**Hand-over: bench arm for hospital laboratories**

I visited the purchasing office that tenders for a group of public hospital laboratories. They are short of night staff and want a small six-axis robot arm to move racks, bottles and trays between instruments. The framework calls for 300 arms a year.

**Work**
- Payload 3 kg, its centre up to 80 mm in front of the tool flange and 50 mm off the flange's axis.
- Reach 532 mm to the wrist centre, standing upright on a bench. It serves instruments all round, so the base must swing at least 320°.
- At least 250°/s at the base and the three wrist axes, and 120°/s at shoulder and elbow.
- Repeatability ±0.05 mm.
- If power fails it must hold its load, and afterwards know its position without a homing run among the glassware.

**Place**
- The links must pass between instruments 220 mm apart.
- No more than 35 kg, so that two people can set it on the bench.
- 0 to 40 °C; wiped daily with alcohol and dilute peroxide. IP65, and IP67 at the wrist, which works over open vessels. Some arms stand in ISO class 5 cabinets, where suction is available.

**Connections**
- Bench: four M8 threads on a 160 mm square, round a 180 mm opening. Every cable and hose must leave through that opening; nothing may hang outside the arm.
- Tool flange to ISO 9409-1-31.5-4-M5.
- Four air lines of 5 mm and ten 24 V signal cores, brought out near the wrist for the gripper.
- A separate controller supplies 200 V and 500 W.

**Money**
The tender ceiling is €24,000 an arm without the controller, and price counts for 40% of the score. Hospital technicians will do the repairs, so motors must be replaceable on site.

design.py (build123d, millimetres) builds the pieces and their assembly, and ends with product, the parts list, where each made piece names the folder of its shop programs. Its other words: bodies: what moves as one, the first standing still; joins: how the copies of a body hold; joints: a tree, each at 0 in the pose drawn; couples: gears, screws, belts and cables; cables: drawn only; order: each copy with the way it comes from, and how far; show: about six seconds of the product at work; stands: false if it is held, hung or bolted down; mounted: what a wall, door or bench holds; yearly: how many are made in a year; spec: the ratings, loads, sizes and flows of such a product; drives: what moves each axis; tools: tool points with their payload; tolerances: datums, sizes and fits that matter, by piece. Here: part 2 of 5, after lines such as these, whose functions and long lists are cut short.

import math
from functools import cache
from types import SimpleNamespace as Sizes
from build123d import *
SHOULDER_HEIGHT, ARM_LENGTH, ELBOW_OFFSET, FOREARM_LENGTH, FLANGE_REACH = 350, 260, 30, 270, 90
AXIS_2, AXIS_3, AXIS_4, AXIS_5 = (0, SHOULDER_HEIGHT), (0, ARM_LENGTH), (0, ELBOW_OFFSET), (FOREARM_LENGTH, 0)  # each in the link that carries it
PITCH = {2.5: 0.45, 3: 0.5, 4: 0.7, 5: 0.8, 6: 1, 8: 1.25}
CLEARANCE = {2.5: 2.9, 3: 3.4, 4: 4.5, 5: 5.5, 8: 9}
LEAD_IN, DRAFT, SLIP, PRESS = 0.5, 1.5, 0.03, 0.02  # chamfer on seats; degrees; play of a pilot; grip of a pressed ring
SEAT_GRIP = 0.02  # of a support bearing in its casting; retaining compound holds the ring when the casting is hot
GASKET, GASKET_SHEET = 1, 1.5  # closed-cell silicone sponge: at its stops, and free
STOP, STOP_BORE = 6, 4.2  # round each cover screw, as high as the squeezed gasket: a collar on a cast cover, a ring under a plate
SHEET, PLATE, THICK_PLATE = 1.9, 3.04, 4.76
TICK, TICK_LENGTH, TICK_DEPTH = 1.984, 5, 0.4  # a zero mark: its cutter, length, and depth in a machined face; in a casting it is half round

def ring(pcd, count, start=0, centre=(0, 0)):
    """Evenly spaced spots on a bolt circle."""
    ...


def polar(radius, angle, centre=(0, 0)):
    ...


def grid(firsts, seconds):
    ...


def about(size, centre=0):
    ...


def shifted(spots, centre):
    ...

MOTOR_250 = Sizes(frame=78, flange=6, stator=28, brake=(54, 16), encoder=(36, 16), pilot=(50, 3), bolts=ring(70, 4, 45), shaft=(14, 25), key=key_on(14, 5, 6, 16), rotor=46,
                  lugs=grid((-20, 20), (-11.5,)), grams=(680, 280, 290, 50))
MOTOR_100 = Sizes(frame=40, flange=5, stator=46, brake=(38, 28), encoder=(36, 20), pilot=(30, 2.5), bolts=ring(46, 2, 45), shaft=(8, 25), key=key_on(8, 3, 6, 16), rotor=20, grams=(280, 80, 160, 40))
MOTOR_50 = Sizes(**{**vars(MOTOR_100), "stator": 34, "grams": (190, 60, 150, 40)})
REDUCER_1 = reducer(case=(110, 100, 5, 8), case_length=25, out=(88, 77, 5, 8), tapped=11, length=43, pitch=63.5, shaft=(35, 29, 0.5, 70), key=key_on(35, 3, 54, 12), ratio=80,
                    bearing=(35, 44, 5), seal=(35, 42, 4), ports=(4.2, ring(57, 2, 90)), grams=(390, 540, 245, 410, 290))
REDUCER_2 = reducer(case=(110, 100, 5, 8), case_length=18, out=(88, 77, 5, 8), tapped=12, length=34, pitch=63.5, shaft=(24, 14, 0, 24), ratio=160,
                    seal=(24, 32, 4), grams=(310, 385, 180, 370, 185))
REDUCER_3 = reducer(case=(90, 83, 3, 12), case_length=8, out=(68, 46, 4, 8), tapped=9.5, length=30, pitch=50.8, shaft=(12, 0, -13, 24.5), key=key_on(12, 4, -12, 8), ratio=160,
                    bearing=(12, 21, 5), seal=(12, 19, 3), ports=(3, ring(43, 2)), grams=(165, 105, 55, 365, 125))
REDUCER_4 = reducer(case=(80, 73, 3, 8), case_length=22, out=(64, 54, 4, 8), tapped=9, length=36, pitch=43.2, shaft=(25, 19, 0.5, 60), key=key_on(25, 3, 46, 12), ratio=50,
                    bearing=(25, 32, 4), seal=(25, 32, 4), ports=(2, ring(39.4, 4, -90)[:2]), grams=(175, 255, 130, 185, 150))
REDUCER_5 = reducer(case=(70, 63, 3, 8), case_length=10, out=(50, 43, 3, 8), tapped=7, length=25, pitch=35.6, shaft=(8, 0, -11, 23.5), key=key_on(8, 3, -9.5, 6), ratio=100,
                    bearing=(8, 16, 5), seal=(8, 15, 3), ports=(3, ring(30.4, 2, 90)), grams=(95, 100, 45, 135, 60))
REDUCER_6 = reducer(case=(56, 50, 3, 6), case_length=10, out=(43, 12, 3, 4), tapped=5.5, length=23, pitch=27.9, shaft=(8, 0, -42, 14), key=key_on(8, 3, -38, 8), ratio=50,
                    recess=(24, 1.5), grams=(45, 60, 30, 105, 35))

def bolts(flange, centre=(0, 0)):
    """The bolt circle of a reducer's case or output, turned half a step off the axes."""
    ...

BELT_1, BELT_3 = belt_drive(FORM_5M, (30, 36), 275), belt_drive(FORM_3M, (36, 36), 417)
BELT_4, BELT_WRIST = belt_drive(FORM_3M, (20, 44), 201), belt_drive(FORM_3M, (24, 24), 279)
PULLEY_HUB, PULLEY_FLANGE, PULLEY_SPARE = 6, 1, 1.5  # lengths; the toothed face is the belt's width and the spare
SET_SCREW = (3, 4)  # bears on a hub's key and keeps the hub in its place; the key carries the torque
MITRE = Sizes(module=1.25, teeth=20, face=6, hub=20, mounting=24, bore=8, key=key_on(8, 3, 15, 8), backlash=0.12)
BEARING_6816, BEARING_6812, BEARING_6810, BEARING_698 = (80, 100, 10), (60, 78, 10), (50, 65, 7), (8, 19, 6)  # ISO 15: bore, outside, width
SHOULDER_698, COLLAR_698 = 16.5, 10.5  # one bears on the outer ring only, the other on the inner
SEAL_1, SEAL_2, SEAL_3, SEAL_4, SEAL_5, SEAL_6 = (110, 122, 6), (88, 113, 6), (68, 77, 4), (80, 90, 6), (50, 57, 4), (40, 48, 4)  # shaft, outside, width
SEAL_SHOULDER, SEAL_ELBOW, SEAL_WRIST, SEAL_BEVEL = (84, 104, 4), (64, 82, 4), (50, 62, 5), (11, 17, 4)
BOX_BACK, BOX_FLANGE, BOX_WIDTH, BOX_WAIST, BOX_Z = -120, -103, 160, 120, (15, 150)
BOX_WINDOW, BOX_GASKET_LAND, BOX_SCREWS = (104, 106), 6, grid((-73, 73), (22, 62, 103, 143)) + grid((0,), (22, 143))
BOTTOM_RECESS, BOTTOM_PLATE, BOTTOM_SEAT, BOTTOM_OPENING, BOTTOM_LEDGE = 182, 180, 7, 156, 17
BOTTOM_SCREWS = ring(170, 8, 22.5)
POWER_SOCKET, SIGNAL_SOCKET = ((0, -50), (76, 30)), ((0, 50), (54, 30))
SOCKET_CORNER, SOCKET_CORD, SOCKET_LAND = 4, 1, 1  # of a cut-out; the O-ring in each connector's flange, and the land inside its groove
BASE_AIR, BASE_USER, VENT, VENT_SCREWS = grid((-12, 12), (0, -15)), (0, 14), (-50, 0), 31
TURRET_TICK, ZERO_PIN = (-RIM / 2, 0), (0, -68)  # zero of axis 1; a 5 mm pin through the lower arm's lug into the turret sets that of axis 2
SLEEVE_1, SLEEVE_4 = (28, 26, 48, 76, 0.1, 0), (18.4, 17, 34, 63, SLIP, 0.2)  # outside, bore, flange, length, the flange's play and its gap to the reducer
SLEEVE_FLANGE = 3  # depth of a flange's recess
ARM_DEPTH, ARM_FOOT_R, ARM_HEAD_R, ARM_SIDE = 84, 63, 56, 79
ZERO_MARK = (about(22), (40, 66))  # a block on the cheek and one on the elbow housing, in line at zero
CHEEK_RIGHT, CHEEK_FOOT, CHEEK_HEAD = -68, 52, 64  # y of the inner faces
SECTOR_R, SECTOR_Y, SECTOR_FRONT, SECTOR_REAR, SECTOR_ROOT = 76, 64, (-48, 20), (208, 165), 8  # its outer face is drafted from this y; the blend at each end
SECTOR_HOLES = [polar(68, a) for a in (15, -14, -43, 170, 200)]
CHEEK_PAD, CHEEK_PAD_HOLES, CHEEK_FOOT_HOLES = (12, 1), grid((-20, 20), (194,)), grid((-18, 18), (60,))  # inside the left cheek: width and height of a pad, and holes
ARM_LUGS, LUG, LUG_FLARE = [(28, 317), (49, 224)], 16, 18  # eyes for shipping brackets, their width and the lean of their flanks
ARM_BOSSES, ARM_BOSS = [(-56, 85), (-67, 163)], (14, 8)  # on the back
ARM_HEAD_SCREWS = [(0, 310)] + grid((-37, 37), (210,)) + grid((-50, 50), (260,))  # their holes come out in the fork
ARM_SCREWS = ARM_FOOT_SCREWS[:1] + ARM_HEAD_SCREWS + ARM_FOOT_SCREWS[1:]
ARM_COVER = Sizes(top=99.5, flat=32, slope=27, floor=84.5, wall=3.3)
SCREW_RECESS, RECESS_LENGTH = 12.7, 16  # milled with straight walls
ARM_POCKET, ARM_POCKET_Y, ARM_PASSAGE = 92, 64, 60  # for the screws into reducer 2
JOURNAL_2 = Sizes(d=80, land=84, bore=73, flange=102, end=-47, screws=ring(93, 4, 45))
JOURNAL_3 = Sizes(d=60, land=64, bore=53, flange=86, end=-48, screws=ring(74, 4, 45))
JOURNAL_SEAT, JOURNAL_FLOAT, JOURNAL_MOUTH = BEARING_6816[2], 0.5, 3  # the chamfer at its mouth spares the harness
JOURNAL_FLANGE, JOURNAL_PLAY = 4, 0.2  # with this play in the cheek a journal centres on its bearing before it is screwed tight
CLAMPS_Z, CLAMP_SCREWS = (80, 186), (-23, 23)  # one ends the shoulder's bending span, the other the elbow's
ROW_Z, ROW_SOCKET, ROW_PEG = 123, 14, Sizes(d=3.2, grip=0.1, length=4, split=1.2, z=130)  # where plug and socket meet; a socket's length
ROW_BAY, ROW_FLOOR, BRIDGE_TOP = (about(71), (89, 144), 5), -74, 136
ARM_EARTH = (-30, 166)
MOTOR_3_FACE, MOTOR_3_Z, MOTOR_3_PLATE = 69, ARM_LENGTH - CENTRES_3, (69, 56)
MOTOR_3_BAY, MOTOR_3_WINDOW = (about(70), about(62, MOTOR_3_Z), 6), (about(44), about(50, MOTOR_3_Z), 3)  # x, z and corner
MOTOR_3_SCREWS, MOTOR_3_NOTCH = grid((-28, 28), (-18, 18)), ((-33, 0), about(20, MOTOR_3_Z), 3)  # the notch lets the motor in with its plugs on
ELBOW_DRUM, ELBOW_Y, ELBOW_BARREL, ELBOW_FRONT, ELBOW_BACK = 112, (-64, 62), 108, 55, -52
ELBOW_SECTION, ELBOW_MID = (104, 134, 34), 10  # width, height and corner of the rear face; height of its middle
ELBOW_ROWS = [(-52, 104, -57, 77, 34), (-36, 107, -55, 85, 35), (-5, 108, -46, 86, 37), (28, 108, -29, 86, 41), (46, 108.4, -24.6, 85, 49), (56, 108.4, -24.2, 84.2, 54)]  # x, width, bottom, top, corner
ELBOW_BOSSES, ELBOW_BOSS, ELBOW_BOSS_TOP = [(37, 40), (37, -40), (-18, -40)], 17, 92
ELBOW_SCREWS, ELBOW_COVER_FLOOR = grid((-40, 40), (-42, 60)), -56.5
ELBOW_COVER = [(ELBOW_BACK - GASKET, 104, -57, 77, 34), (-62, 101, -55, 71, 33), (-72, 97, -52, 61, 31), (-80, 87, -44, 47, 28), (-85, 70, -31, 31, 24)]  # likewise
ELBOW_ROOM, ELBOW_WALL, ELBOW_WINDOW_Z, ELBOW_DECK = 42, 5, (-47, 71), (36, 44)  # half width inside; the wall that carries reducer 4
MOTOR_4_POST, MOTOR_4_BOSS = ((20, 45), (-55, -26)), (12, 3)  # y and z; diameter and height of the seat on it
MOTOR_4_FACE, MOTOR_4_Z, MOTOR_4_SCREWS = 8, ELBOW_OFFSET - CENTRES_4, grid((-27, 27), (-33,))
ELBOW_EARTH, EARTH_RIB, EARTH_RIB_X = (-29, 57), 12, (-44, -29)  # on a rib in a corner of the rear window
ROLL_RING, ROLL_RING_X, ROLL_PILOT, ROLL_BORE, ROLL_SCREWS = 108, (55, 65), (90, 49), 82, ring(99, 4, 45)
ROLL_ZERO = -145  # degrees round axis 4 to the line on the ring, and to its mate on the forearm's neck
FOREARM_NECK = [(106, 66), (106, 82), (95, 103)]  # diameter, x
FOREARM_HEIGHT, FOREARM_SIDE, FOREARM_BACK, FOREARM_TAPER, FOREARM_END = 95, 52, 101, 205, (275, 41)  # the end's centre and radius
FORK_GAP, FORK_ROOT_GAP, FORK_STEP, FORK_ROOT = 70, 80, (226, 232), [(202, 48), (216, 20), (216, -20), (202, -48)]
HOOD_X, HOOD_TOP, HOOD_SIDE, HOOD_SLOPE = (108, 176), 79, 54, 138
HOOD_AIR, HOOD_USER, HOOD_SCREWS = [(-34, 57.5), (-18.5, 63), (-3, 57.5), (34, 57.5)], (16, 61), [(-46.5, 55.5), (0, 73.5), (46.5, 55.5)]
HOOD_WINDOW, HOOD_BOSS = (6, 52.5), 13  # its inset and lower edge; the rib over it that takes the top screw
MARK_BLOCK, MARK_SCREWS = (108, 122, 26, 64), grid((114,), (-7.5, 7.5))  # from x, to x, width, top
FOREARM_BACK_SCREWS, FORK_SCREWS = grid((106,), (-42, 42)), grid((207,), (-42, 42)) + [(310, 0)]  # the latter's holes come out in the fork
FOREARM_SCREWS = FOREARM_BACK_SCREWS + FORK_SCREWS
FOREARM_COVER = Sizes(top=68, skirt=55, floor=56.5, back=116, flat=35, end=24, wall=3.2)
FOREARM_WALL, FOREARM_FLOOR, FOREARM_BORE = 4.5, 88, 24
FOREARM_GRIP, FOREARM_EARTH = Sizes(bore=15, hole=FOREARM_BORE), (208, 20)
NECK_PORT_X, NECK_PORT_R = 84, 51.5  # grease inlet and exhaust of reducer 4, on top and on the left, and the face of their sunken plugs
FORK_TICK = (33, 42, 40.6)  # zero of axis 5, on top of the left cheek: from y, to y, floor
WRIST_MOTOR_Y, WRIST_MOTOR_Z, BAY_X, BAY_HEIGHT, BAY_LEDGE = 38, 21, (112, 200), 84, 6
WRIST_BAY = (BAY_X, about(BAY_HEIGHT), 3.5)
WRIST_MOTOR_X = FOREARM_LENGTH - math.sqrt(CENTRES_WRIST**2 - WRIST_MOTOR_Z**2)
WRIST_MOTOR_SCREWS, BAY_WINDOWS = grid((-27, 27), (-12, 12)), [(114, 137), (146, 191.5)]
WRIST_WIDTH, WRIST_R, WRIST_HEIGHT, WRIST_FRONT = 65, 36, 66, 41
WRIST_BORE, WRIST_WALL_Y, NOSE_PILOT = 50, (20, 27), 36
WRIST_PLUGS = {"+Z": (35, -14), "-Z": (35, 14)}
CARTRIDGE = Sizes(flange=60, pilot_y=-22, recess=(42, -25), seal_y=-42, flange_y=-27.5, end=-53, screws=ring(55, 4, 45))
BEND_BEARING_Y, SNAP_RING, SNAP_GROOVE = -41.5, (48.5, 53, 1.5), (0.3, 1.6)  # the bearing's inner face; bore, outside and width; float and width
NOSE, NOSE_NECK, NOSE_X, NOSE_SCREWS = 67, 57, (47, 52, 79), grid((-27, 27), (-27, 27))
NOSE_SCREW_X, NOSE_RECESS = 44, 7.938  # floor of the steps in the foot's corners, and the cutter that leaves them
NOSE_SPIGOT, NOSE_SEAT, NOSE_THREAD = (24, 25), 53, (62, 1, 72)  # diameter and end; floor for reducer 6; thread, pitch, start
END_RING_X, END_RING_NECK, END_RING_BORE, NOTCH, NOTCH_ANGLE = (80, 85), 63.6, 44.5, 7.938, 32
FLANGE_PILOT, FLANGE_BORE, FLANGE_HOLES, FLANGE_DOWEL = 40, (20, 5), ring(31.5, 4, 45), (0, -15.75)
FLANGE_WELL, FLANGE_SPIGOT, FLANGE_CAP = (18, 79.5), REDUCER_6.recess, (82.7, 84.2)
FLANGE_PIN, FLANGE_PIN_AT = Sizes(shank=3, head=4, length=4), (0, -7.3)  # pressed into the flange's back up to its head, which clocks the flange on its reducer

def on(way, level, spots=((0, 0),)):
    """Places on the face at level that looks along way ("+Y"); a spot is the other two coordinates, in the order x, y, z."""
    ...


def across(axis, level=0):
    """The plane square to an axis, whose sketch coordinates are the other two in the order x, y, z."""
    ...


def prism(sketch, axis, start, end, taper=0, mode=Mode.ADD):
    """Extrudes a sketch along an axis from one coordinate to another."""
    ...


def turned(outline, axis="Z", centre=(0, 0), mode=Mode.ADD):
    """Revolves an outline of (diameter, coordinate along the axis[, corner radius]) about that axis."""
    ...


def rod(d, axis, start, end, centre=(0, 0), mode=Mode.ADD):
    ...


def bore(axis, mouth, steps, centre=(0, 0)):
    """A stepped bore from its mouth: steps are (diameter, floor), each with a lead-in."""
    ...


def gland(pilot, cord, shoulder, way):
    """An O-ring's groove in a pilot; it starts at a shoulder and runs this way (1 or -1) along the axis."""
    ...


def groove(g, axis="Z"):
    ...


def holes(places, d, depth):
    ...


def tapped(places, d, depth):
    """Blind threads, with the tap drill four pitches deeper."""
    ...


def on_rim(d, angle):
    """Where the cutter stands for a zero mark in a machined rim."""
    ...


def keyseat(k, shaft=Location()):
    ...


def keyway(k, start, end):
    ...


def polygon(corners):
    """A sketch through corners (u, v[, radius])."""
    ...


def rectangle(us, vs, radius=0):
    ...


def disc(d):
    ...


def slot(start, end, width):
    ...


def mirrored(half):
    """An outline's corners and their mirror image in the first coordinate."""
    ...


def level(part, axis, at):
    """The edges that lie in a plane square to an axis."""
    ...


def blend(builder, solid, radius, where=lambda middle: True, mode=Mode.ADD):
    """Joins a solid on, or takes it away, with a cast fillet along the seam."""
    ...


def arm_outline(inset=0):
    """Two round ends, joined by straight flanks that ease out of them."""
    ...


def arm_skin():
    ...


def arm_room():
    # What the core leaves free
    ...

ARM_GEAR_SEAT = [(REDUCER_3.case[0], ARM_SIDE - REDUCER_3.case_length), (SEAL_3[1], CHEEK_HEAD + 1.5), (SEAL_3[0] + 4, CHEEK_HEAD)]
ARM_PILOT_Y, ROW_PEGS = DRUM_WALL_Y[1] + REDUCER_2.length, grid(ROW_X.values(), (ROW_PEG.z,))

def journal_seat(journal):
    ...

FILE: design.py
def make_lower_arm():
    with BuildPart() as arm:
        add(arm_skin())
        add(arm_room(), mode=Mode.SUBTRACT)
        bore("Y", ARM_SIDE, ARM_GEAR_SEAT, AXIS_3)
        bore("Y", ARM_SIDE, [(ARM_POCKET, ARM_POCKET_Y), (ARM_PASSAGE, ARM_PILOT_Y)])
        rod(REDUCER_2.out[0], "Y", CHEEK_FOOT, ARM_PILOT_Y, mode=Mode.SUBTRACT)
        bore("Y", -ARM_SIDE, journal_seat(JOURNAL_2))
        bore("Y", -ARM_SIDE, journal_seat(JOURNAL_3), AXIS_3)
        prism(rectangle(*MOTOR_3_BAY), "Y", MOTOR_3_FACE, ARM_SIDE, mode=Mode.SUBTRACT)
        holes(on("+Y", ARM_POCKET_Y, bolts(REDUCER_2.out)), CLEARANCE[5], ARM_POCKET_Y - ARM_PILOT_Y)
        holes(on("+Y", ARM_GEAR_SEAT[0][1], bolts(REDUCER_3.case, AXIS_3)), 3, ARM_GEAR_SEAT[0][1] - CHEEK_HEAD)
        holes(on("+Y", MOTOR_3_FACE, shifted(MOTOR_3_SCREWS, (0, MOTOR_3_Z))), 4, 9)
        holes(on("-Y", JOURNAL_FLANGE - ARM_SIDE, JOURNAL_2.screws + shifted(JOURNAL_3.screws, AXIS_3)), 4, ARM_SIDE + CHEEK_RIGHT - JOURNAL_FLANGE)
        holes(on("-Y", -ARM_SIDE, ARM_SCREWS), 4, ARM_SIDE + CHEEK_RIGHT)
        tapped(on("+Y", ARM_SIDE, ARM_SCREWS), 4, 10.5)
        holes(on("+Y", ARM_SIDE, ARM_HEAD_SCREWS), 4 - PITCH[4], ARM_SIDE - CHEEK_HEAD)
        tapped(on("+Y", ARM_SIDE, CHEEK_PAD_HOLES + CHEEK_FOOT_HOLES), 4, 8)
        holes(on("+Y", ARM_SIDE, CHEEK_PAD_HOLES + CHEEK_FOOT_HOLES), 4 - PITCH[4], ARM_SIDE - CHEEK_FOOT)
        prism(rectangle(*ROW_BAY), "Y", -ARM_SIDE, ROW_FLOOR, mode=Mode.SUBTRACT)
        holes(on("-Y", ROW_FLOOR, ROW_PEGS), ROW_PEG.d, CHEEK_RIGHT - ROW_FLOOR)
        tapped(on("-Y", -ARM_SIDE, grid(CLAMP_SCREWS, CLAMPS_Z)), 3, 6.5)
        tapped(on("-Y", -ARM_SIDE, [ARM_EARTH]), 4, 8)
        holes(on("+Y", SECTOR_Y, SECTOR_HOLES + [ZERO_PIN]), 5, SECTOR_Y - CHEEK_FOOT)
        holes(on("-Y", -ARM_SIDE, ARM_LUGS), 5, ARM_SIDE + CHEEK_RIGHT)
        tapped(on("-X", -ARM_DEPTH / 2 - ARM_BOSS[1], ARM_BOSSES), 5, 8)
    return arm.part


def recess(spot, outward, width):
    """A screw's recess, open toward the cover's edge."""
    return slot(spot, polar(RECESS_LENGTH, outward, spot), width)


ARM_RECESSES = [(s, (0 if s[0] > 0 else 180) if s[0] else math.copysign(90, s[1])) for s in ARM_SCREWS]


def arm_cover_form(wall=0):
    """The left cover's outside, or its inside: upright flanks under a wide bevel round a flat crown."""
    c, slope = ARM_COVER, math.radians(ARM_COVER.slope)
    flat = c.flat - wall * math.tan(slope / 2)
    with BuildPart() as form:
        prism(slot((0, 0), AXIS_3, 2 * (flat + 24 / math.tan(slope))), "Y", c.top - wall - 24, c.top - wall, taper=90 - c.slope)
        fillet(level(form, "Y", c.top - wall), 12)
        prism(arm_outline(wall * 1.3), "Y", ARM_SIDE + GASKET - bool(wall), c.top + 1, taper=DRAFT, mode=Mode.INTERSECT)
        if not wall:
            fillet([e for e in form.edges() if min((e @ t).Y for t in (0, 0.5, 1)) > ARM_SIDE + 2 and arm_outline(3).distance_to((e.center().X, e.center().Z, 0)) > 1 and (e @ 0.5).Y < c.top - 3.5 and abs((e % 0.5).Y) < 0.44], 3)
    return form.part


def cover_bosses(recesses, start, end, axis="Y"):
    for spot, outward in recesses:
        prism(recess(spot, outward, SCREW_RECESS + 7.5), axis, start, end, taper=-DRAFT, mode=Mode.SUBTRACT)


@cache
def arm_cover_casting():
    with BuildPart() as casting:
        add(arm_cover_form())
        with BuildPart(mode=Mode.SUBTRACT):
            add(arm_cover_form(ARM_COVER.wall))
            cover_bosses(ARM_RECESSES, ARM_SIDE - 1, ARM_COVER.top)
    return casting.part


def make_arm_cover():
    with BuildPart() as cover:
        add(arm_cover_casting())
        for spot, outward in ARM_RECESSES:
            prism(recess(spot, outward, SCREW_RECESS), "Y", ARM_COVER.floor, ARM_COVER.top, mode=Mode.SUBTRACT)
        for spot in ARM_SCREWS:
            rod(STOP, "Y", ARM_SIDE, ARM_SIDE + GASKET, spot)
        holes(on("+Y", ARM_COVER.floor, ARM_SCREWS), CLEARANCE[4], ARM_COVER.floor - ARM_SIDE)
    return cover.part


# ---------------------------------------------------------------- elbow housing
def elbow_section(inset=0):
    return rectangle(about(ELBOW_SECTION[0] - 2 * inset), about(ELBOW_SECTION[1] - 2 * inset, ELBOW_MID), ELBOW_SECTION[2] - inset)


def elbow_window():
    return polygon(mirrored([(ELBOW_ROOM, ELBOW_WINDOW_Z[0], 24), (ELBOW_ROOM, ELBOW_WINDOW_Z[1], ELBOW_SECTION[2])]))


def rounded_section(x, width, bottom, top, corner, inset=0):
    return across("X", x) * rectangle(about(width - 2 * inset), (bottom + inset, top - inset), corner - inset)


@cache
def elbow_skin():
    with BuildPart() as drum:
        rod(ELBOW_DRUM, "Y", -80, 80)
    with BuildPart() as barrel:
        rod(ELBOW_BARREL - 1, "X", -90, 90, AXIS_4)
    with BuildPart() as throat:  # the fillet between drum and barrel, at the front
        rod(ELBOW_DRUM, "Y", -90, 90)
        blend(throat, barrel.part, 10)
        prism(rectangle((-100, 10), about(200)), "Y", -100, 100, mode=Mode.SUBTRACT)
    with BuildPart() as skin:
        loft([rounded_section(*row) for row in ELBOW_ROWS])
        for spot in ELBOW_BOSSES:
            boss = turned([(0, 50), (ELBOW_BOSS + 5, 50), (ELBOW_BOSS, ELBOW_BOSS_TOP, 1.5), (0, ELBOW_BOSS_TOP)], "Z", spot, Mode.PRIVATE)
            blend(skin, boss, 6)
        add(throat.part)
        add(drum.part)
        prism(rectangle((ELBOW_BACK, ELBOW_FRONT), (-70, 100)), "Y", *ELBOW_Y, mode=Mode.INTERSECT)
        prism(rectangle(*ZERO_MARK, 2), "Y", 35, ELBOW_Y[1])
    return skin.part


MOTOR_4_SEAT = MOTOR_4_FACE + THICK_PLATE


@cache
def elbow_room():
    # What the core leaves free
    with BuildPart() as room:
        rod(ELBOW_DRUM - 2 * ELBOW_WALL, "Y", -ELBOW_ROOM, ELBOW_ROOM)
        rod(ELBOW_BARREL - 2 * ELBOW_WALL, "X", -38, ELBOW_DECK[0], AXIS_4)
        prism(rectangle((ELBOW_BACK - 1, ELBOW_DECK[0]), (-60, 90)), "Y", -ELBOW_ROOM, ELBOW_ROOM, mode=Mode.INTERSECT)
        prism(elbow_window(), "X", ELBOW_BACK - 1, -8)
        for spot in ELBOW_BOSSES:
            rod(ELBOW_BOSS, "Z", ELBOW_BOSS_TOP - 27, ELBOW_BOSS_TOP, spot, Mode.SUBTRACT)
        for side in (-1, 1):
            prism(rectangle(sorted(side * y for y in MOTOR_4_POST[0]), MOTOR_4_POST[1], 2), "X", MOTOR_4_SEAT + MOTOR_4_BOSS[1], 45, mode=Mode.SUBTRACT)
        for spot in MOTOR_4_SCREWS:
            rod(MOTOR_4_BOSS[0], "X", MOTOR_4_SEAT, MOTOR_4_SEAT + MOTOR_4_BOSS[1], spot, Mode.SUBTRACT)
        prism(slot(ELBOW_EARTH, polar(1.5 * EARTH_RIB, 180, ELBOW_EARTH), EARTH_RIB), "X", *EARTH_RIB_X, mode=Mode.SUBTRACT)
    return room.part


ELBOW_GEAR_SEAT = [(REDUCER_3.out[0], ARM_SIDE - REDUCER_3.length), (30, ELBOW_ROOM)]
ELBOW_BEARING_SEAT = [(SEAL_ELBOW[1], ELBOW_Y[0] + SEAL_ELBOW[2]), (BEARING_6812[1] - SEAT_GRIP, JOURNAL_3.end), (72, 1 - ELBOW_ROOM)]
ELBOW_ROLL_SEAT = [ROLL_PILOT, (REDUCER_4.out[0], ELBOW_DECK[1]), (46, ELBOW_DECK[0])]


def make_elbow_housing():
    with BuildPart() as housing:
        add(elbow_skin())
        add(elbow_room(), mode=Mode.SUBTRACT)
        bore("Y", ELBOW_Y[1], ELBOW_GEAR_SEAT)
        bore("Y", ELBOW_Y[0], ELBOW_BEARING_SEAT)
        bore("X", ELBOW_FRONT, ELBOW_ROLL_SEAT, AXIS_4)
        holes(on("+Y", ELBOW_GEAR_SEAT[0][1], bolts(REDUCER_3.out)), CLEARANCE[4], ELBOW_GEAR_SEAT[0][1] - ELBOW_ROOM)
        holes(on("+X", ELBOW_DECK[1], bolts(REDUCER_4.out, AXIS_4)), CLEARANCE[4], ELBOW_DECK[1] - ELBOW_DECK[0])
        tapped(on("+X", ELBOW_FRONT, shifted(ROLL_SCREWS, AXIS_4)), 3, 6.5)
        tapped(on("-X", ELBOW_BACK, ELBOW_SCREWS), 4, 9)
        tapped(on("-X", MOTOR_4_SEAT, MOTOR_4_SCREWS), 4, 9)
        tapped(on("-X", EARTH_RIB_X[0], [ELBOW_EARTH]), 4, 8)
        tapped(on("+Z", ELBOW_BOSS_TOP, ELBOW_BOSSES), 8, 16)
    return housing.part


ELBOW_RECESSES = [(s, math.degrees(math.atan2(math.copysign(0.6, s[1]), math.copysign(1, s[0])))) for s in ELBOW_SCREWS]


def elbow_cover_form(wall=0):
    with BuildPart() as form:
        sections = []
        for k, (x, width, bottom, top, corner) in enumerate(ELBOW_COVER):
            inset = wall * (1.2, 1.2, 1.2, 1, 0.5)[k]
            outline = rectangle(about(width - 2 * inset), (bottom + inset, top - inset), corner - inset)
            sections.append(across("X", x + wall * (0.3, 0.1, 0.3, 0.7, 1)[k]) * outline)
        loft(sections)
        if not wall:
            fillet(level(form, "X", ELBOW_COVER[-1][0]), 8)
    return form.part


@cache
def elbow_cover_casting():
    with BuildPart() as casting:
        add(elbow_cover_form())
        with BuildPart(mode=Mode.SUBTRACT):
            add(elbow_cover_form(3.5))
            cover_bosses(ELBOW_RECESSES, ELBOW_BACK + 1, ELBOW_COVER[-1][0], "X")
    return casting.part


def make_elbow_cover():
    with BuildPart() as cover:
        add(elbow_cover_casting())
        for spot, outward in ELBOW_RECESSES:
            prism(recess(spot, outward, SCREW_RECESS), "X", ELBOW_COVER_FLOOR, ELBOW_COVER[-1][0], mode=Mode.SUBTRACT)
        for spot in ELBOW_SCREWS:
            rod(STOP, "X", ELBOW_BACK - GASKET, ELBOW_BACK, spot)
        holes(on("-X", ELBOW_COVER_FLOOR, ELBOW_SCREWS), CLEARANCE[4], ELBOW_BACK - ELBOW_COVER_FLOOR)
    return cover.part


# ---------------------------------------------------------------- forearm
def forearm_outline(back=FOREARM_BACK, half=FOREARM_HEIGHT / 2, end=FOREARM_END[1], corner=4):
    """Parallel at the back, then narrowing to a round end."""
    centre = (FOREARM_END[0], 0)
    angle = math.degrees(math.atan2(half, FOREARM_TAPER - centre[0]) - math.acos(end / math.hypot(half, FOREARM_TAPER - centre[0])))
    tip = polar(end, angle, centre)
    with BuildSketch() as outline:
        with BuildLine():
            Polyline(tip, (FOREARM_TAPER, half), (back, half), (back, -half), (FOREARM_TAPER, -half), (tip[0], -tip[1]))
            ThreePointArc(tip, (centre[0] + end, 0), (tip[0], -tip[1]))
        make_face()
        fillet(outline.vertices().group_by(Axis.X)[1], 100)
        fillet(outline.vertices().group_by(Axis.X)[0], corner)
    return outline.sketch


def hood_outline(inset=0, bottom=FOREARM_HEIGHT / 2):
    side = FOREARM_SIDE - inset * 2
    with BuildSketch() as outline:
        with BuildLine():
            Polyline((-side, HOOD_SIDE + 2 + inset / 2), (-side, bottom), (side, bottom), (side, HOOD_SIDE + 2 + inset / 2))
            ThreePointArc((side, HOOD_SIDE + 2 + inset / 2), (0, HOOD_TOP - inset * 1.6), (-side, HOOD_SIDE + 2 + inset / 2))
        make_face()
        fillet(outline.vertices().group_by(Axis.Y)[-1], 4)
    return outline.sketch


def hood_rib():
    y, z = HOOD_SCREWS[1]
    return polygon([(y - 2 * HOOD_BOSS, z), (y, z - HOOD_BOSS / 2 - 0.5, 12), (y + 2 * HOOD_BOSS, z)])


@cache
def fork_gap():
    with BuildPart() as gap:
        prism(polygon([(y, x, *r) for x, y, *r in mirrored([(FORK_ROOT_GAP / 2, 195), (FORK_ROOT_GAP / 2, FORK_STEP[0], 5), (FORK_GAP / 2, FORK_STEP[1], 5), (FORK_GAP / 2, 330)])]), "Z", -60, 60)
        root = [(FORK_ROOT[0][0] - 1, 50), *[(*p, 20) for p in FORK_ROOT[1:3]], (FORK_ROOT[3][0] - 1, -50)]
        prism(polygon(root + [(330, -50), (330, 50)]), "Y", -60, 60, mode=Mode.INTERSECT)
        fillet([e for e in gap.edges() if abs(abs(e.center().Y) - FORK_ROOT_GAP / 2) < 1e-3 and e.center().X < 217 and abs(e.center().Z) < 49], 6)
    return gap.part

@cache
def forearm_skin():
    with BuildPart() as hood:
        prism(hood_outline(bottom=40), "X", FOREARM_BACK, HOOD_X[1])
        prism(polygon([(HOOD_X[0] - 9, 38.5), (HOOD_SLOPE - 2, HOOD_TOP - 2.5, 14), (HOOD_SLOPE + 25, HOOD_TOP + 1.5), (HOOD_X[0] - 9, HOOD_TOP + 1.5)]), "Y", -60, 60, mode=Mode.SUBTRACT)
    with BuildPart() as neck:
        turned([(0, FOREARM_NECK[0][1]), (*FOREARM_NECK[0], 1.5), (*FOREARM_NECK[1], 25), FOREARM_NECK[2], (FOREARM_NECK[2][0] - 8, 118), (0, 118)], "X")
    with BuildPart() as skin:
        prism(forearm_outline(), "Y", -FOREARM_SIDE, FOREARM_SIDE)
        blend(skin, fork_gap(), 2, mode=Mode.SUBTRACT)
        blend(skin, neck.part, 3.5)
        add(hood.part)
        prism(rectangle((MARK_BLOCK[0], MARK_BLOCK[1] + 6), about(MARK_BLOCK[2]), 2), "Z", 45, MARK_BLOCK[3], taper=DRAFT)
    return skin.part


def bay_window(side, inset=0):
    """Milled through a bay's ledge. The bar that takes the motor plate's rear screws ends short of the other motor's plug."""
    (back, bar_back), (bar_front, front) = ((low + inset, high - inset) for low, high in BAY_WINDOWS)
    top, tip, corner = side * (BAY_HEIGHT / 2 - inset), side * (2 - inset), WRIST_BAY[2]
    return polygon([(back, -top, corner), (front, -top, corner), (front, top, corner), (bar_front, top, corner), (bar_front, tip, 2), (bar_back, tip, 2), (bar_back, top, corner), (back, top, corner)])


@cache
def forearm_room():
    # What the core leaves free
    half, inner = FOREARM_HEIGHT / 2 - FOREARM_WALL, WRIST_MOTOR_Y - BAY_LEDGE
    with BuildPart() as room:
        prism(polygon([(FOREARM_BACK + 5, -half, 5), (198, -half, 4), (210, -19, 10), (210, 19, 10), (198, half, 4), (FOREARM_BACK + 5, half, 5)]), "Y", -inner, inner)
        turned([(0, FOREARM_FLOOR), (84, FOREARM_FLOOR, 3), (80, FOREARM_BACK + 1), (78, FOREARM_BACK + 10, 3), (0, FOREARM_BACK + 10)], "X")
        with BuildPart():
            prism(hood_outline(*HOOD_WINDOW), "X", HOOD_X[0], HOOD_X[1] + 1)
            prism(rectangle(about(2 * inner), (38, 56)), "X", HOOD_X[0], HOOD_X[1] - 8)
            prism(hood_rib(), "X", HOOD_X[0], HOOD_X[1] + 1, mode=Mode.SUBTRACT)
            prism(polygon([(HOOD_X[0] - 2, 37), (HOOD_SLOPE + 12, HOOD_TOP + 3), (HOOD_X[0] - 2, HOOD_TOP + 3)]), "Y", -60, 60, mode=Mode.SUBTRACT)
    return room.part


ROLL_FLANGE_X = ELBOW_DECK[1] + REDUCER_4.length
FOREARM_ROLL_SEAT = [(REDUCER_4.case[0], ROLL_FLANGE_X), (SLEEVE_4[2], ROLL_FLANGE_X + SLEEVE_FLANGE), (FOREARM_BORE, FOREARM_FLOOR)]
FOREARM_GEAR_SEAT = [(REDUCER_5.case[0], FOREARM_SIDE - REDUCER_5.case_length), (SEAL_5[1], FORK_GAP / 2 + 1.5), (SEAL_5[0] + 3, FORK_GAP / 2)]
FOREARM_BEARING_SEAT = [(BEARING_6810[1] - SEAT_GRIP, BEND_BEARING_Y), (SEAL_WRIST[1], -FORK_GAP / 2 - 1), (CARTRIDGE.flange + 0.5, -FORK_GAP / 2)]
FOREARM_TICK = polar(FOREARM_NECK[0][0] / 2, ROLL_ZERO)


def neck_ports(radius):
    return on("+Z", radius, [(NECK_PORT_X, 0)]) + on("+Y", radius, [(NECK_PORT_X, 0)])


ROLL_PORTS = [(y, -z) for y, z in REDUCER_4.ports[1]]  # as they lie in the forearm


def make_forearm():
    with BuildPart() as forearm:
        add(forearm_skin())
        add(forearm_room(), mode=Mode.SUBTRACT)
        bore("X", FOREARM_NECK[0][1], FOREARM_ROLL_SEAT)
        bore("Y", FOREARM_SIDE, FOREARM_GEAR_SEAT, AXIS_5)
        bore("Y", -FOREARM_SIDE, FOREARM_BEARING_SEAT, AXIS_5)
        holes(on("-X", ROLL_FLANGE_X, bolts(REDUCER_4.case)), 3, FOREARM_FLOOR - ROLL_FLANGE_X)
        holes(on("+Y", FOREARM_GEAR_SEAT[0][1], bolts(REDUCER_5.case, AXIS_5)), 3, FOREARM_GEAR_SEAT[0][1] - FORK_GAP / 2)
        for side, way in ((1, "+Y"), (-1, "-Y")):
            prism(rectangle(*WRIST_BAY), "Y", side * WRIST_MOTOR_Y, side * FOREARM_SIDE, mode=Mode.SUBTRACT)
            prism(bay_window(side), "Y", side * (WRIST_MOTOR_Y - BAY_LEDGE), side * WRIST_MOTOR_Y, mode=Mode.SUBTRACT)
            holes(on(way, side * WRIST_MOTOR_Y, shifted(WRIST_MOTOR_SCREWS, (WRIST_MOTOR_X, side * WRIST_MOTOR_Z))), 3, BAY_LEDGE)
            tapped(on(way, side * FOREARM_SIDE, FOREARM_SCREWS), 4, 7.5)
            holes(on(way, side * FOREARM_SIDE, FORK_SCREWS), 4 - PITCH[4], FOREARM_SIDE - FORK_GAP / 2)
        tapped(on("+X", HOOD_X[1], HOOD_SCREWS), 4, 7.5)
        tapped(on("+Z", MARK_BLOCK[3], MARK_SCREWS), 3, 5)
        tapped(on("-Y", -FOREARM_SIDE, [FOREARM_EARTH]), 4, 8)
        rim = FOREARM_NECK[0][0] / 2
        holes(neck_ports(rim), 5, 8)
        holes(neck_ports(rim), 5 - PITCH[5], rim - math.hypot(*ROLL_PORTS[0]) + 1.5)
        holes(on("-X", ROLL_FLANGE_X, ROLL_PORTS), REDUCER_4.ports[0], NECK_PORT_X - ROLL_FLANGE_X)
        holes(on("-X", FOREARM_NECK[0][1], [FOREARM_TICK]), TICK, TICK_LENGTH)
        prism(slot(*grid((FOREARM_LENGTH,), FORK_TICK[:2]), TICK), "Z", FORK_TICK[2], FOREARM_HEIGHT / 2, mode=Mode.SUBTRACT)
    return forearm.part


FOREARM_RECESSES = [(s, math.copysign(135 if s[0] < FOREARM_TAPER else 90, s[1]) if s[1] else 0) for s in FOREARM_SCREWS]


def forearm_cover_form(wall=0):
    """The left cover's outside, or its inside: a short skirt, a bevel and a flat crown."""
    c, lean = FOREARM_COVER, 0.1
    rows = [(FOREARM_SIDE + GASKET - bool(wall), FOREARM_BACK + 1.5 * wall, FOREARM_HEIGHT / 2 - 1.5 * wall, FOREARM_END[1] - 1.5 * wall, 4),
            (c.skirt, FOREARM_BACK + 1.5 * wall + lean, FOREARM_HEIGHT / 2 - 1.5 * wall - lean, FOREARM_END[1] - 1.5 * wall - lean, 4 - lean),
            (c.top - wall, c.back + wall / 2, c.flat - wall / 2, c.end - wall / 2, 6)]
    with BuildPart() as form:
        loft([across("Y", y) * forearm_outline(*sizes) for y, *sizes in rows], ruled=True)
        fillet(level(form, "Y", c.top - wall), 5 - wall / 2)
    return form.part


@cache
def forearm_cover_casting():
    with BuildPart() as casting:
        add(forearm_cover_form())
        with BuildPart(mode=Mode.SUBTRACT):
            add(forearm_cover_form(FOREARM_COVER.wall))
            cover_bosses(FOREARM_RECESSES, FOREARM_SIDE - 1, FOREARM_COVER.top)
    return casting.part


def make_forearm_cover():
    with BuildPart() as cover:
        add(forearm_cover_casting())
        for spot, outward in FOREARM_RECESSES:
            prism(recess(spot, outward, SCREW_RECESS), "Y", FOREARM_COVER.floor, FOREARM_COVER.top, mode=Mode.SUBTRACT)
        for spot in FOREARM_SCREWS:
            rod(STOP, "Y", FOREARM_SIDE, FOREARM_SIDE + GASKET, spot)
        holes(on("+Y", FOREARM_COVER.floor, FOREARM_SCREWS), CLEARANCE[4], FOREARM_COVER.floor - FOREARM_SIDE)
    return cover.part


# ---------------------------------------------------------------- wrist
BEND_PILOT_Y = FOREARM_SIDE - REDUCER_5.length
WRIST_GEAR_SEAT = [(REDUCER_5.out[0], BEND_PILOT_Y)]
WRIST_CARTRIDGE_SEAT = [(CARTRIDGE.flange + 0.5, CARTRIDGE.flange_y), (WRIST_BORE, WRIST_WALL_Y[0])]
WRIST_NOSE_SEAT = [(NOSE_PILOT, 16)]
WRIST_TICK, NOSE_TICK, FLANGE_TICK = on_rim(2 * WRIST_R, 90), on_rim(NOSE, 0), on_rim(FLANGE_PILOT, 0)  # zero marks of axes 5 and 6


def wrist_outline():
    with BuildSketch() as outline:
        Circle(WRIST_R)
        add(rectangle((0, WRIST_FRONT), about(WRIST_HEIGHT)))
        fillet([v for v in outline.vertices() if 1 < v.X < WRIST_FRONT - 1 and abs(v.Y) > 1], 12)
    return outline.sketch


def make_wrist_body():
    side = WRIST_WIDTH / 2
    with BuildPart() as body:
        prism(wrist_outline(), "Y", -side, side)
        bore("Y", side, WRIST_GEAR_SEAT)
        bore("Y", -side, WRIST_CARTRIDGE_SEAT)
        bore("X", WRIST_FRONT, WRIST_NOSE_SEAT)
        holes(on("+Y", BEND_PILOT_Y, bolts(REDUCER_5.out)), CLEARANCE[3], BEND_PILOT_Y - WRIST_WALL_Y[0])
        tapped(on("-Y", CARTRIDGE.flange_y, CARTRIDGE.screws), 2.5, 6)
        tapped(on("+X", WRIST_FRONT, NOSE_SCREWS), 4, 8)
        for way, spot in WRIST_PLUGS.items():  # grease ways
            place = on(way, int(way[0] + "1") * WRIST_HEIGHT / 2, [spot])
            holes(place, 5, 8)
            holes(place, 4.2, 29)
        holes(on("+Y", side, [WRIST_TICK]), TICK, TICK_LENGTH)
    return body.part


def journal_outline(j):
    face, step = JOURNAL_FLANGE - ARM_SIDE, j.end - JOURNAL_SEAT - JOURNAL_FLOAT
    return [(j.bore + 2 * JOURNAL_MOUTH, -ARM_SIDE), (j.flange, -ARM_SIDE), (j.flange, face), (j.land - SLIP, face), (j.land - SLIP, step - 1.5), (j.land - 1.2, step), (j.d - SLIP, step),
            (j.d - SLIP, j.end - 1), (j.d - SLIP - 1, j.end), (j.bore + 2, j.end), (j.bore, j.end - 1), (j.bore, JOURNAL_MOUTH - ARM_SIDE)]


def journal_gland(j):
    return gland(j.land + JOURNAL_PLAY, 1.8, JOURNAL_FLANGE - ARM_SIDE, 1)


def hollow_journal(j):
    # Carries the cheek opposite a reducer, and the harness passes through it
    with BuildPart() as journal:
        turned(journal_outline(j), "Y")
        groove(journal_gland(j), "Y")
        holes(on("-Y", -ARM_SIDE, j.screws), CLEARANCE[4], JOURNAL_FLANGE)
    return journal.part


def make_shoulder_journal():
    return hollow_journal(JOURNAL_2)


def make_elbow_journal():
    return hollow_journal(JOURNAL_3)


SEAT_698, CARTRIDGE_GLAND = BEARING_698[1] - PRESS / 2, gland(WRIST_BORE, 1, CARTRIDGE.flange_y + 1, 1)
BEVEL_BEARINGS_Y = (CARTRIDGE.recess[1] - BEARING_698[2], CARTRIDGE.end + BEARING_698[2])  # their inner faces
SNAP_Y = BEND_BEARING_Y - BEARING_6810[2] - SNAP_GROOVE[0]
CARTRIDGE_SNAP = Sizes(pilot=BEARING_6810[0], root=SNAP_RING[0], ends=(SNAP_Y - SNAP_GROOVE[1], SNAP_Y))
CARTRIDGE_OUTSIDE = [(WRIST_BORE - SLIP - 1, CARTRIDGE.pilot_y), (WRIST_BORE - SLIP, CARTRIDGE.pilot_y - 0.5), (WRIST_BORE - SLIP, CARTRIDGE.flange_y), (CARTRIDGE.flange, CARTRIDGE.flange_y),
                     (CARTRIDGE.flange, -WRIST_WIDTH / 2), (BEARING_6810[0], -WRIST_WIDTH / 2), (BEARING_6810[0], CARTRIDGE.end + 1), (BEARING_6810[0] - 1, CARTRIDGE.end)]
CARTRIDGE_INSIDE = [(BEARING_698[1] + 1, CARTRIDGE.end), (SEAT_698, CARTRIDGE.end + 0.5), (SEAT_698, BEVEL_BEARINGS_Y[1]), (SEAL_BEVEL[1] + 0.6, BEVEL_BEARINGS_Y[1]),
                    (SEAL_BEVEL[1], BEVEL_BEARINGS_Y[1] + 0.6), (SEAL_BEVEL[1], CARTRIDGE.seal_y), (SEAL_BEVEL[0] + 3, CARTRIDGE.seal_y), (SEAL_BEVEL[0] + 3, BEVEL_BEARINGS_Y[0] - 2),
                    (SHOULDER_698, BEVEL_BEARINGS_Y[0] - 2), (SHOULDER_698, BEVEL_BEARINGS_Y[0]), (SEAT_698, BEVEL_BEARINGS_Y[0]), (SEAT_698, CARTRIDGE.recess[1] - 0.5),
                    (BEARING_698[1] + 1, CARTRIDGE.recess[1]), CARTRIDGE.recess, (CARTRIDGE.recess[0], CARTRIDGE.pilot_y)]


def make_cartridge():
    # The wrist's right-hand journal, with the bearings and the seal of the bevel shaft inside
    with BuildPart() as cartridge:
        turned(CARTRIDGE_OUTSIDE + CARTRIDGE_INSIDE, "Y")
        groove(CARTRIDGE_GLAND, "Y")
        groove(CARTRIDGE_SNAP, "Y")
        holes(on("-Y", -WRIST_WIDTH / 2, CARTRIDGE.screws), CLEARANCE[2.5], CARTRIDGE.flange_y + WRIST_WIDTH / 2)
    return cartridge.part


BEVEL_SHAFT_Y, BEVEL_COLLAR = (-11, -FOREARM_SIDE + REDUCER_5.shaft[2]), SEAL_BEVEL[0]
BEVEL_KEYS = [(MITRE.key, on("-Y", 0)[0]), (REDUCER_5.key, on("+Y", -FOREARM_SIDE)[0])]  # for the gear and the pulley
BEVEL_SHAFT_OUTLINE = [(0, BEVEL_SHAFT_Y[0]), (MITRE.bore - 1, BEVEL_SHAFT_Y[0]), (MITRE.bore, BEVEL_SHAFT_Y[0] - 0.5), (MITRE.bore, BEVEL_BEARINGS_Y[0]), (BEVEL_COLLAR - 1, BEVEL_BEARINGS_Y[0]),
                       (BEVEL_COLLAR, BEVEL_BEARINGS_Y[0] - 1.5), (BEVEL_COLLAR, BEVEL_BEARINGS_Y[1]), (MITRE.bore, BEVEL_BEARINGS_Y[1]), (MITRE.bore, BEVEL_SHAFT_Y[1] + 0.5),
                       (MITRE.bore - 1, BEVEL_SHAFT_Y[1]), (0, BEVEL_SHAFT_Y[1])]


def make_bevel_shaft():
    with BuildPart() as shaft:
        turned(BEVEL_SHAFT_OUTLINE, "Y")
        for key, place in BEVEL_KEYS:
            keyseat(key, place)
    return shaft.part


NOSE_BEARINGS_X = (NOSE_SPIGOT[1] + BEARING_698[2], NOSE_SEAT - LEAD_IN - BEARING_698[2])  # their inner faces; the shaft's collar and the mitre gear close the pair
NOSE_GLAND = gland(NOSE_PILOT, 1, WRIST_FRONT - 1, -1)
NOSE_CORNERS = 90  # the foot's corners are turned to this diameter
NOSE_OUTSIDE = [(NOSE_SPIGOT[0] - 1, NOSE_SPIGOT[1]), (NOSE_SPIGOT[0], NOSE_SPIGOT[1] + 0.5), (NOSE_SPIGOT[0], WRIST_FRONT - 5), (NOSE_PILOT - SLIP - 1, WRIST_FRONT - 5), (NOSE_PILOT - SLIP, WRIST_FRONT - 4.5),
                (NOSE_PILOT - SLIP, WRIST_FRONT), (NOSE_CORNERS, WRIST_FRONT), (NOSE_CORNERS, NOSE_X[0]), (NOSE_NECK, NOSE_X[0]), (NOSE_NECK, NOSE_X[0] + 2), (NOSE, NOSE_X[1] + 1),
                (NOSE, NOSE_X[2] - 0.5), (NOSE - 1, NOSE_X[2])]
NOSE_INSIDE = [(NOSE_THREAD[0], NOSE_X[2]), (NOSE_THREAD[0], NOSE_THREAD[2] - 2.5), (REDUCER_6.case[0] + 1, NOSE_THREAD[2] - 2.5), (REDUCER_6.case[0], NOSE_THREAD[2] - 3), (REDUCER_6.case[0], NOSE_SEAT),
               (BEARING_698[1] + 1, NOSE_SEAT), (SEAT_698, NOSE_SEAT - LEAD_IN), (SEAT_698, NOSE_BEARINGS_X[1]), (SHOULDER_698, NOSE_BEARINGS_X[1]),
               (SHOULDER_698, NOSE_BEARINGS_X[0]), (SEAT_698, NOSE_BEARINGS_X[0]), (SEAT_698, NOSE_SPIGOT[1] + 0.5), (BEARING_698[1] + 1, NOSE_SPIGOT[1])]


def make_nose():
    with BuildPart() as nose:
        turned(NOSE_OUTSIDE + NOSE_INSIDE, "X")
        groove(NOSE_GLAND, "X")
        prism(rectangle(about(100), about(100)) - rectangle(about(WRIST_WIDTH), about(WRIST_HEIGHT)), "X", WRIST_FRONT, NOSE_X[0], mode=Mode.SUBTRACT)
        for y, z in NOSE_SCREWS:
            prism(rectangle(*((c - math.copysign(NOSE_RECESS / 2, c), 2 * c) for c in (y, z)), NOSE_RECESS / 2), "X", NOSE_SCREW_X, NOSE_X[0], mode=Mode.SUBTRACT)
        holes(on("+X", NOSE_SCREW_X, NOSE_SCREWS), CLEARANCE[4], NOSE_SCREW_X - WRIST_FRONT)
        holes(on("+X", NOSE_SEAT, bolts(REDUCER_6.case)), 3, 7)
        holes(on("+X", NOSE_SEAT, bolts(REDUCER_6.case)), 2.5, 9)
        holes(on("+X", NOSE_X[2], [NOSE_TICK]), TICK, TICK_LENGTH)
    return nose.part


END_RING_OUTLINE = [(NOSE_THREAD[0] - 1.4, NOSE_THREAD[2]), (NOSE_THREAD[0], NOSE_THREAD[2] + 0.7), (NOSE_THREAD[0], NOSE_X[2] - 2), (NOSE_THREAD[0] - 1.6, NOSE_X[2] - 2), (NOSE_THREAD[0] - 1.6, NOSE_X[2]),
                    (END_RING_NECK, NOSE_X[2]), (END_RING_NECK, END_RING_X[0]), (NOSE, END_RING_X[0]), (NOSE, END_RING_X[1] - 0.5), (NOSE - 1, END_RING_X[1]), (SEAL_6[1] + 1, END_RING_X[1]),
                    (SEAL_6[1], END_RING_X[1] - 0.5), (SEAL_6[1], END_RING_X[1] - SEAL_6[2]), (END_RING_BORE, END_RING_X[1] - SEAL_6[2]), (END_RING_BORE, NOSE_X[2] - 1),
                    (NOSE_THREAD[0] - 6, NOSE_X[2] - 1), (NOSE_THREAD[0] - 6, NOSE_THREAD[2])]
NOTCHES, NOTCH_DEPTH = ring(NOSE, 4), 3.5


def make_end_ring():
    with BuildPart() as end_ring:
        turned(END_RING_OUTLINE, "X")
        holes(on("+X", END_RING_X[1], NOTCHES), NOTCH, NOTCH_DEPTH)  # for a pin spanner
    return end_ring.part


FLANGE_SEAT = NOSE_SEAT + REDUCER_6.length
FLANGE_OUTLINE = [(0, FLANGE_SEAT - FLANGE_SPIGOT[1]), (FLANGE_SPIGOT[0] - SLIP - 0.8, FLANGE_SEAT - FLANGE_SPIGOT[1]), (FLANGE_SPIGOT[0] - SLIP, FLANGE_SEAT - FLANGE_SPIGOT[1] + 0.4),
                  (FLANGE_SPIGOT[0] - SLIP, FLANGE_SEAT), (FLANGE_PILOT - 1, FLANGE_SEAT), (FLANGE_PILOT, FLANGE_SEAT + 1), (FLANGE_PILOT, FLANGE_REACH - 0.5), (FLANGE_PILOT - 1, FLANGE_REACH),
                  (FLANGE_BORE[0] + 1, FLANGE_REACH), (FLANGE_BORE[0], FLANGE_REACH - 0.5), (FLANGE_BORE[0], FLANGE_REACH - FLANGE_BORE[1]), (FLANGE_WELL[0], FLANGE_REACH - FLANGE_BORE[1]), FLANGE_WELL, (0, FLANGE_WELL[1])]


def make_tool_flange():
    with BuildPart() as flange:
        turned(FLANGE_OUTLINE, "X")
        tapped(on("+X", FLANGE_REACH, FLANGE_HOLES), 5, 9)
        holes(on("+X", FLANGE_REACH, [FLANGE_DOWEL]), 5, 7)
        holes(on("+X", FLANGE_REACH, [FLANGE_DOWEL]), 4.8, 8)
        holes(on("+X", FLANGE_WELL[1], bolts(REDUCER_6.out)), CLEARANCE[3], 6)
        holes(on("+X", FLANGE_WELL[1], [FLANGE_PIN_AT]), FLANGE_PIN.shank - PRESS, 6)
        holes(on("+X", FLANGE_REACH, [FLANGE_TICK]), TICK, TICK_LENGTH)
    return flange.part


ROLL_RING_OUTLINE = [(ROLL_BORE, ROLL_PILOT[1] + 0.5), (ROLL_PILOT[0] - SLIP - 1, ROLL_PILOT[1] + 0.5), (ROLL_PILOT[0] - SLIP, ROLL_PILOT[1] + 1), (ROLL_PILOT[0] - SLIP, ROLL_RING_X[0]), (ROLL_RING, ROLL_RING_X[0]),
                     (ROLL_RING, ROLL_RING_X[1] - 0.5), (ROLL_RING - 1, ROLL_RING_X[1]), (SEAL_4[1] + 1, ROLL_RING_X[1]), (SEAL_4[1], ROLL_RING_X[1] - 0.5),
                     (SEAL_4[1], ROLL_RING_X[1] - SEAL_4[2]), (ROLL_BORE, ROLL_RING_X[1] - SEAL_4[2])]
ROLL_SCREW_X, ROLL_GLAND, ROLL_TICK = ROLL_RING_X[1] - 3.5, gland(ROLL_PILOT[0], 1, ROLL_RING_X[0] - 1, -1), on_rim(ROLL_RING, ROLL_ZERO)


def make_roll_ring():
    with BuildPart() as roll_ring:
        turned(ROLL_RING_OUTLINE, "X")
        groove(ROLL_GLAND, "X")
        with Locations(*on("+X", ROLL_RING_X[1], ROLL_SCREWS)):
            CounterBoreHole(CLEARANCE[3] / 2, 3, ROLL_RING_X[1] - ROLL_SCREW_X)
        holes(on("+X", ROLL_RING_X[1], [ROLL_TICK]), TICK, ROLL_RING_X[1] - ROLL_RING_X[0])
    return roll_ring.part


# ---------------------------------------------------------------- pulleys and sleeves
def tip_diameter(belt, teeth):
    return round(teeth * belt.pitch / math.pi - 2 * belt.line, 2)


def pulley_sizes(belt, driven, key, hub=PULLEY_HUB):
    """The flange's outer face is z = 0, the teeth lie above it and the hub, if any, below. Without a hub the set screw ends under the grooves."""
    teeth, shaft = belt.teeth[driven], key.shaft
    tip, top = tip_diameter(belt, teeth), PULLEY_FLANGE + belt.width + PULLEY_SPARE
    flange, boss = round(tip + 4), shaft + 12
    outside = [(boss - 1, -hub), (boss, 0.5 - hub), (boss, 0)] if hub else []
    outline = [(shaft + 0.8, -hub), *outside, (flange, 0), (flange, PULLEY_FLANGE), (tip, PULLEY_FLANGE), (tip, top), (shaft + 0.8, top), (shaft, top - 0.4), (shaft, 0.4 - hub)]
    return Sizes(belt=belt, teeth=teeth, key=key, hub=hub, tip=tip, top=top, outline=outline, screw_z=-hub / 2 if hub else (top + PULLEY_FLANGE) / 2,
                 screw_r=(boss if hub else tip) / 2, roots=tip - 2 * belt.deep + belt.groove)


PULLEYS = {"Swivel motor pulley": pulley_sizes(BELT_1, 0, MOTOR_250.key), "Swivel pulley": pulley_sizes(BELT_1, 1, REDUCER_1.key),
           "Arm motor pulley": pulley_sizes(BELT_3, 0, MOTOR_100.key), "Elbow pulley": pulley_sizes(BELT_3, 1, REDUCER_3.key, hub=0),
           "Roll motor pulley": pulley_sizes(BELT_4, 0, MOTOR_50.key), "Roll pulley": pulley_sizes(BELT_4, 1, REDUCER_4.key),
           "Wrist motor pulley": pulley_sizes(BELT_WRIST, 0, MOTOR_50.key), "Wrist pulley": pulley_sizes(BELT_WRIST, 1, REDUCER_5.key, hub=0)}


def pulley(p):
    with BuildPart() as wheel:
        turned(p.outline)
        with BuildSketch(Plane.XY.offset(PULLEY_FLANGE)):
            with PolarLocations(p.roots / 2 + 1, p.teeth, 180 / p.teeth):
                SlotCenterToCenter(2, p.belt.groove)
        extrude(amount=p.top, mode=Mode.SUBTRACT)
        keyway(p.key, -p.hub, p.top)
        holes(on("+X", p.screw_r + 0.1, [(0, p.screw_z)]), SET_SCREW[0], p.screw_r - p.key.top + 0.1)
    return wheel.part


def make_swivel_motor_pulley():
    return pulley(PULLEYS["Swivel motor pulley"])


def make_swivel_pulley():
    return pulley(PULLEYS["Swivel pulley"])


def make_arm_motor_pulley():
    return pulley(PULLEYS["Arm motor pulley"])


def make_elbow_pulley():
    return pulley(PULLEYS["Elbow pulley"])


def make_roll_motor_pulley():
    return pulley(PULLEYS["Roll motor pulley"])


def make_roll_pulley():
    return pulley(PULLEYS["Roll pulley"])


def make_wrist_motor_pulley():
    return pulley(PULLEYS["Wrist motor pulley"])


def make_wrist_pulley():
    return pulley(PULLEYS["Wrist pulley"])


def sleeve_outline(sizes):
    """Keeps the harness off the fast hollow shaft; the flange lies under z = 0."""
    outside, inside, flange, length, play, gap = sizes
    return [(inside + 3, -SLEEVE_FLANGE), (flange - play, -SLEEVE_FLANGE), (flange - play, -gap), (outside, -gap), (outside, length), (inside, length), (inside, 1.5 - SLEEVE_FLANGE)]


def make_swivel_sleeve():
    with BuildPart() as sleeve:
        turned(sleeve_outline(SLEEVE_1))
    return sleeve.part


def make_roll_sleeve():
    with BuildPart() as sleeve:
        turned(sleeve_outline(SLEEVE_4))
    return sleeve.part


# ---------------------------------------------------------------- plates and gaskets; each lies on z = 0
def plate(outline, thickness, cut_outs=(), round_holes=()):
    """round_holes: (diameter, spots)."""
    with BuildPart() as sheet:
        with BuildSketch():
            add(outline)
            for cut_out in cut_outs:
                add(cut_out, mode=Mode.SUBTRACT)
            for d, spots in round_holes:
                with Locations(*spots):
                    Circle(d / 2, mode=Mode.SUBTRACT)
        extrude(amount=thickness)
    return sheet.part


def gasket(outline, screws, windows=()):
    """Its holes grip the stops."""
    return plate(outline, GASKET_SHEET, windows, [(STOP - 0.2, screws)])


def socket_screws(socket):
    return shifted(grid(about(socket[1][0] + 16), (0,)), socket[0])


AIR_THREAD, USER_THREAD, VENT_BORE = 8, 14, 24  # M8 x 1, M14 x 1
VENT_FILTER = (28, 2)  # a disc that passes air but neither dust nor water, clamped under the vent's flange
VENT_SPOTS = shifted(grid(about(VENT_SCREWS), about(VENT_SCREWS)), VENT)

def make_connector_plate():
    windows = [rectangle(about(size[0], at[0]), about(size[1], at[1]), SOCKET_CORNER) for at, size in (POWER_SOCKET, SIGNAL_SOCKET)]
    return plate(disc(BOTTOM_PLATE), PLATE, windows, [(CLEARANCE[4], BOTTOM_SCREWS), (AIR_THREAD, BASE_AIR), (USER_THREAD, [BASE_USER]), (VENT_BORE, [VENT]),
                                                      (3, VENT_SPOTS + socket_screws(POWER_SOCKET) + socket_screws(SIGNAL_SOCKET))])


def make_connector_gasket():
    return gasket(disc(BOTTOM_PLATE + 1), BOTTOM_SCREWS, [disc(BOTTOM_OPENING)])


def rear_outline():
    return rectangle(about(BOX_WIDTH), BOX_Z, 3)


def make_rear_cover():
    return plate(rear_outline(), PLATE, [], [(CLEARANCE[4], BOX_SCREWS)])


def make_rear_gasket():
    inner = rectangle(about(BOX_WIDTH - 2 * BOX_GASKET_LAND), (BOX_Z[0] + BOX_GASKET_LAND, BOX_Z[1] - BOX_GASKET_LAND), 3)
    return gasket(rear_outline(), BOX_SCREWS, [gasket_window(inner, BOX_SCREWS)])
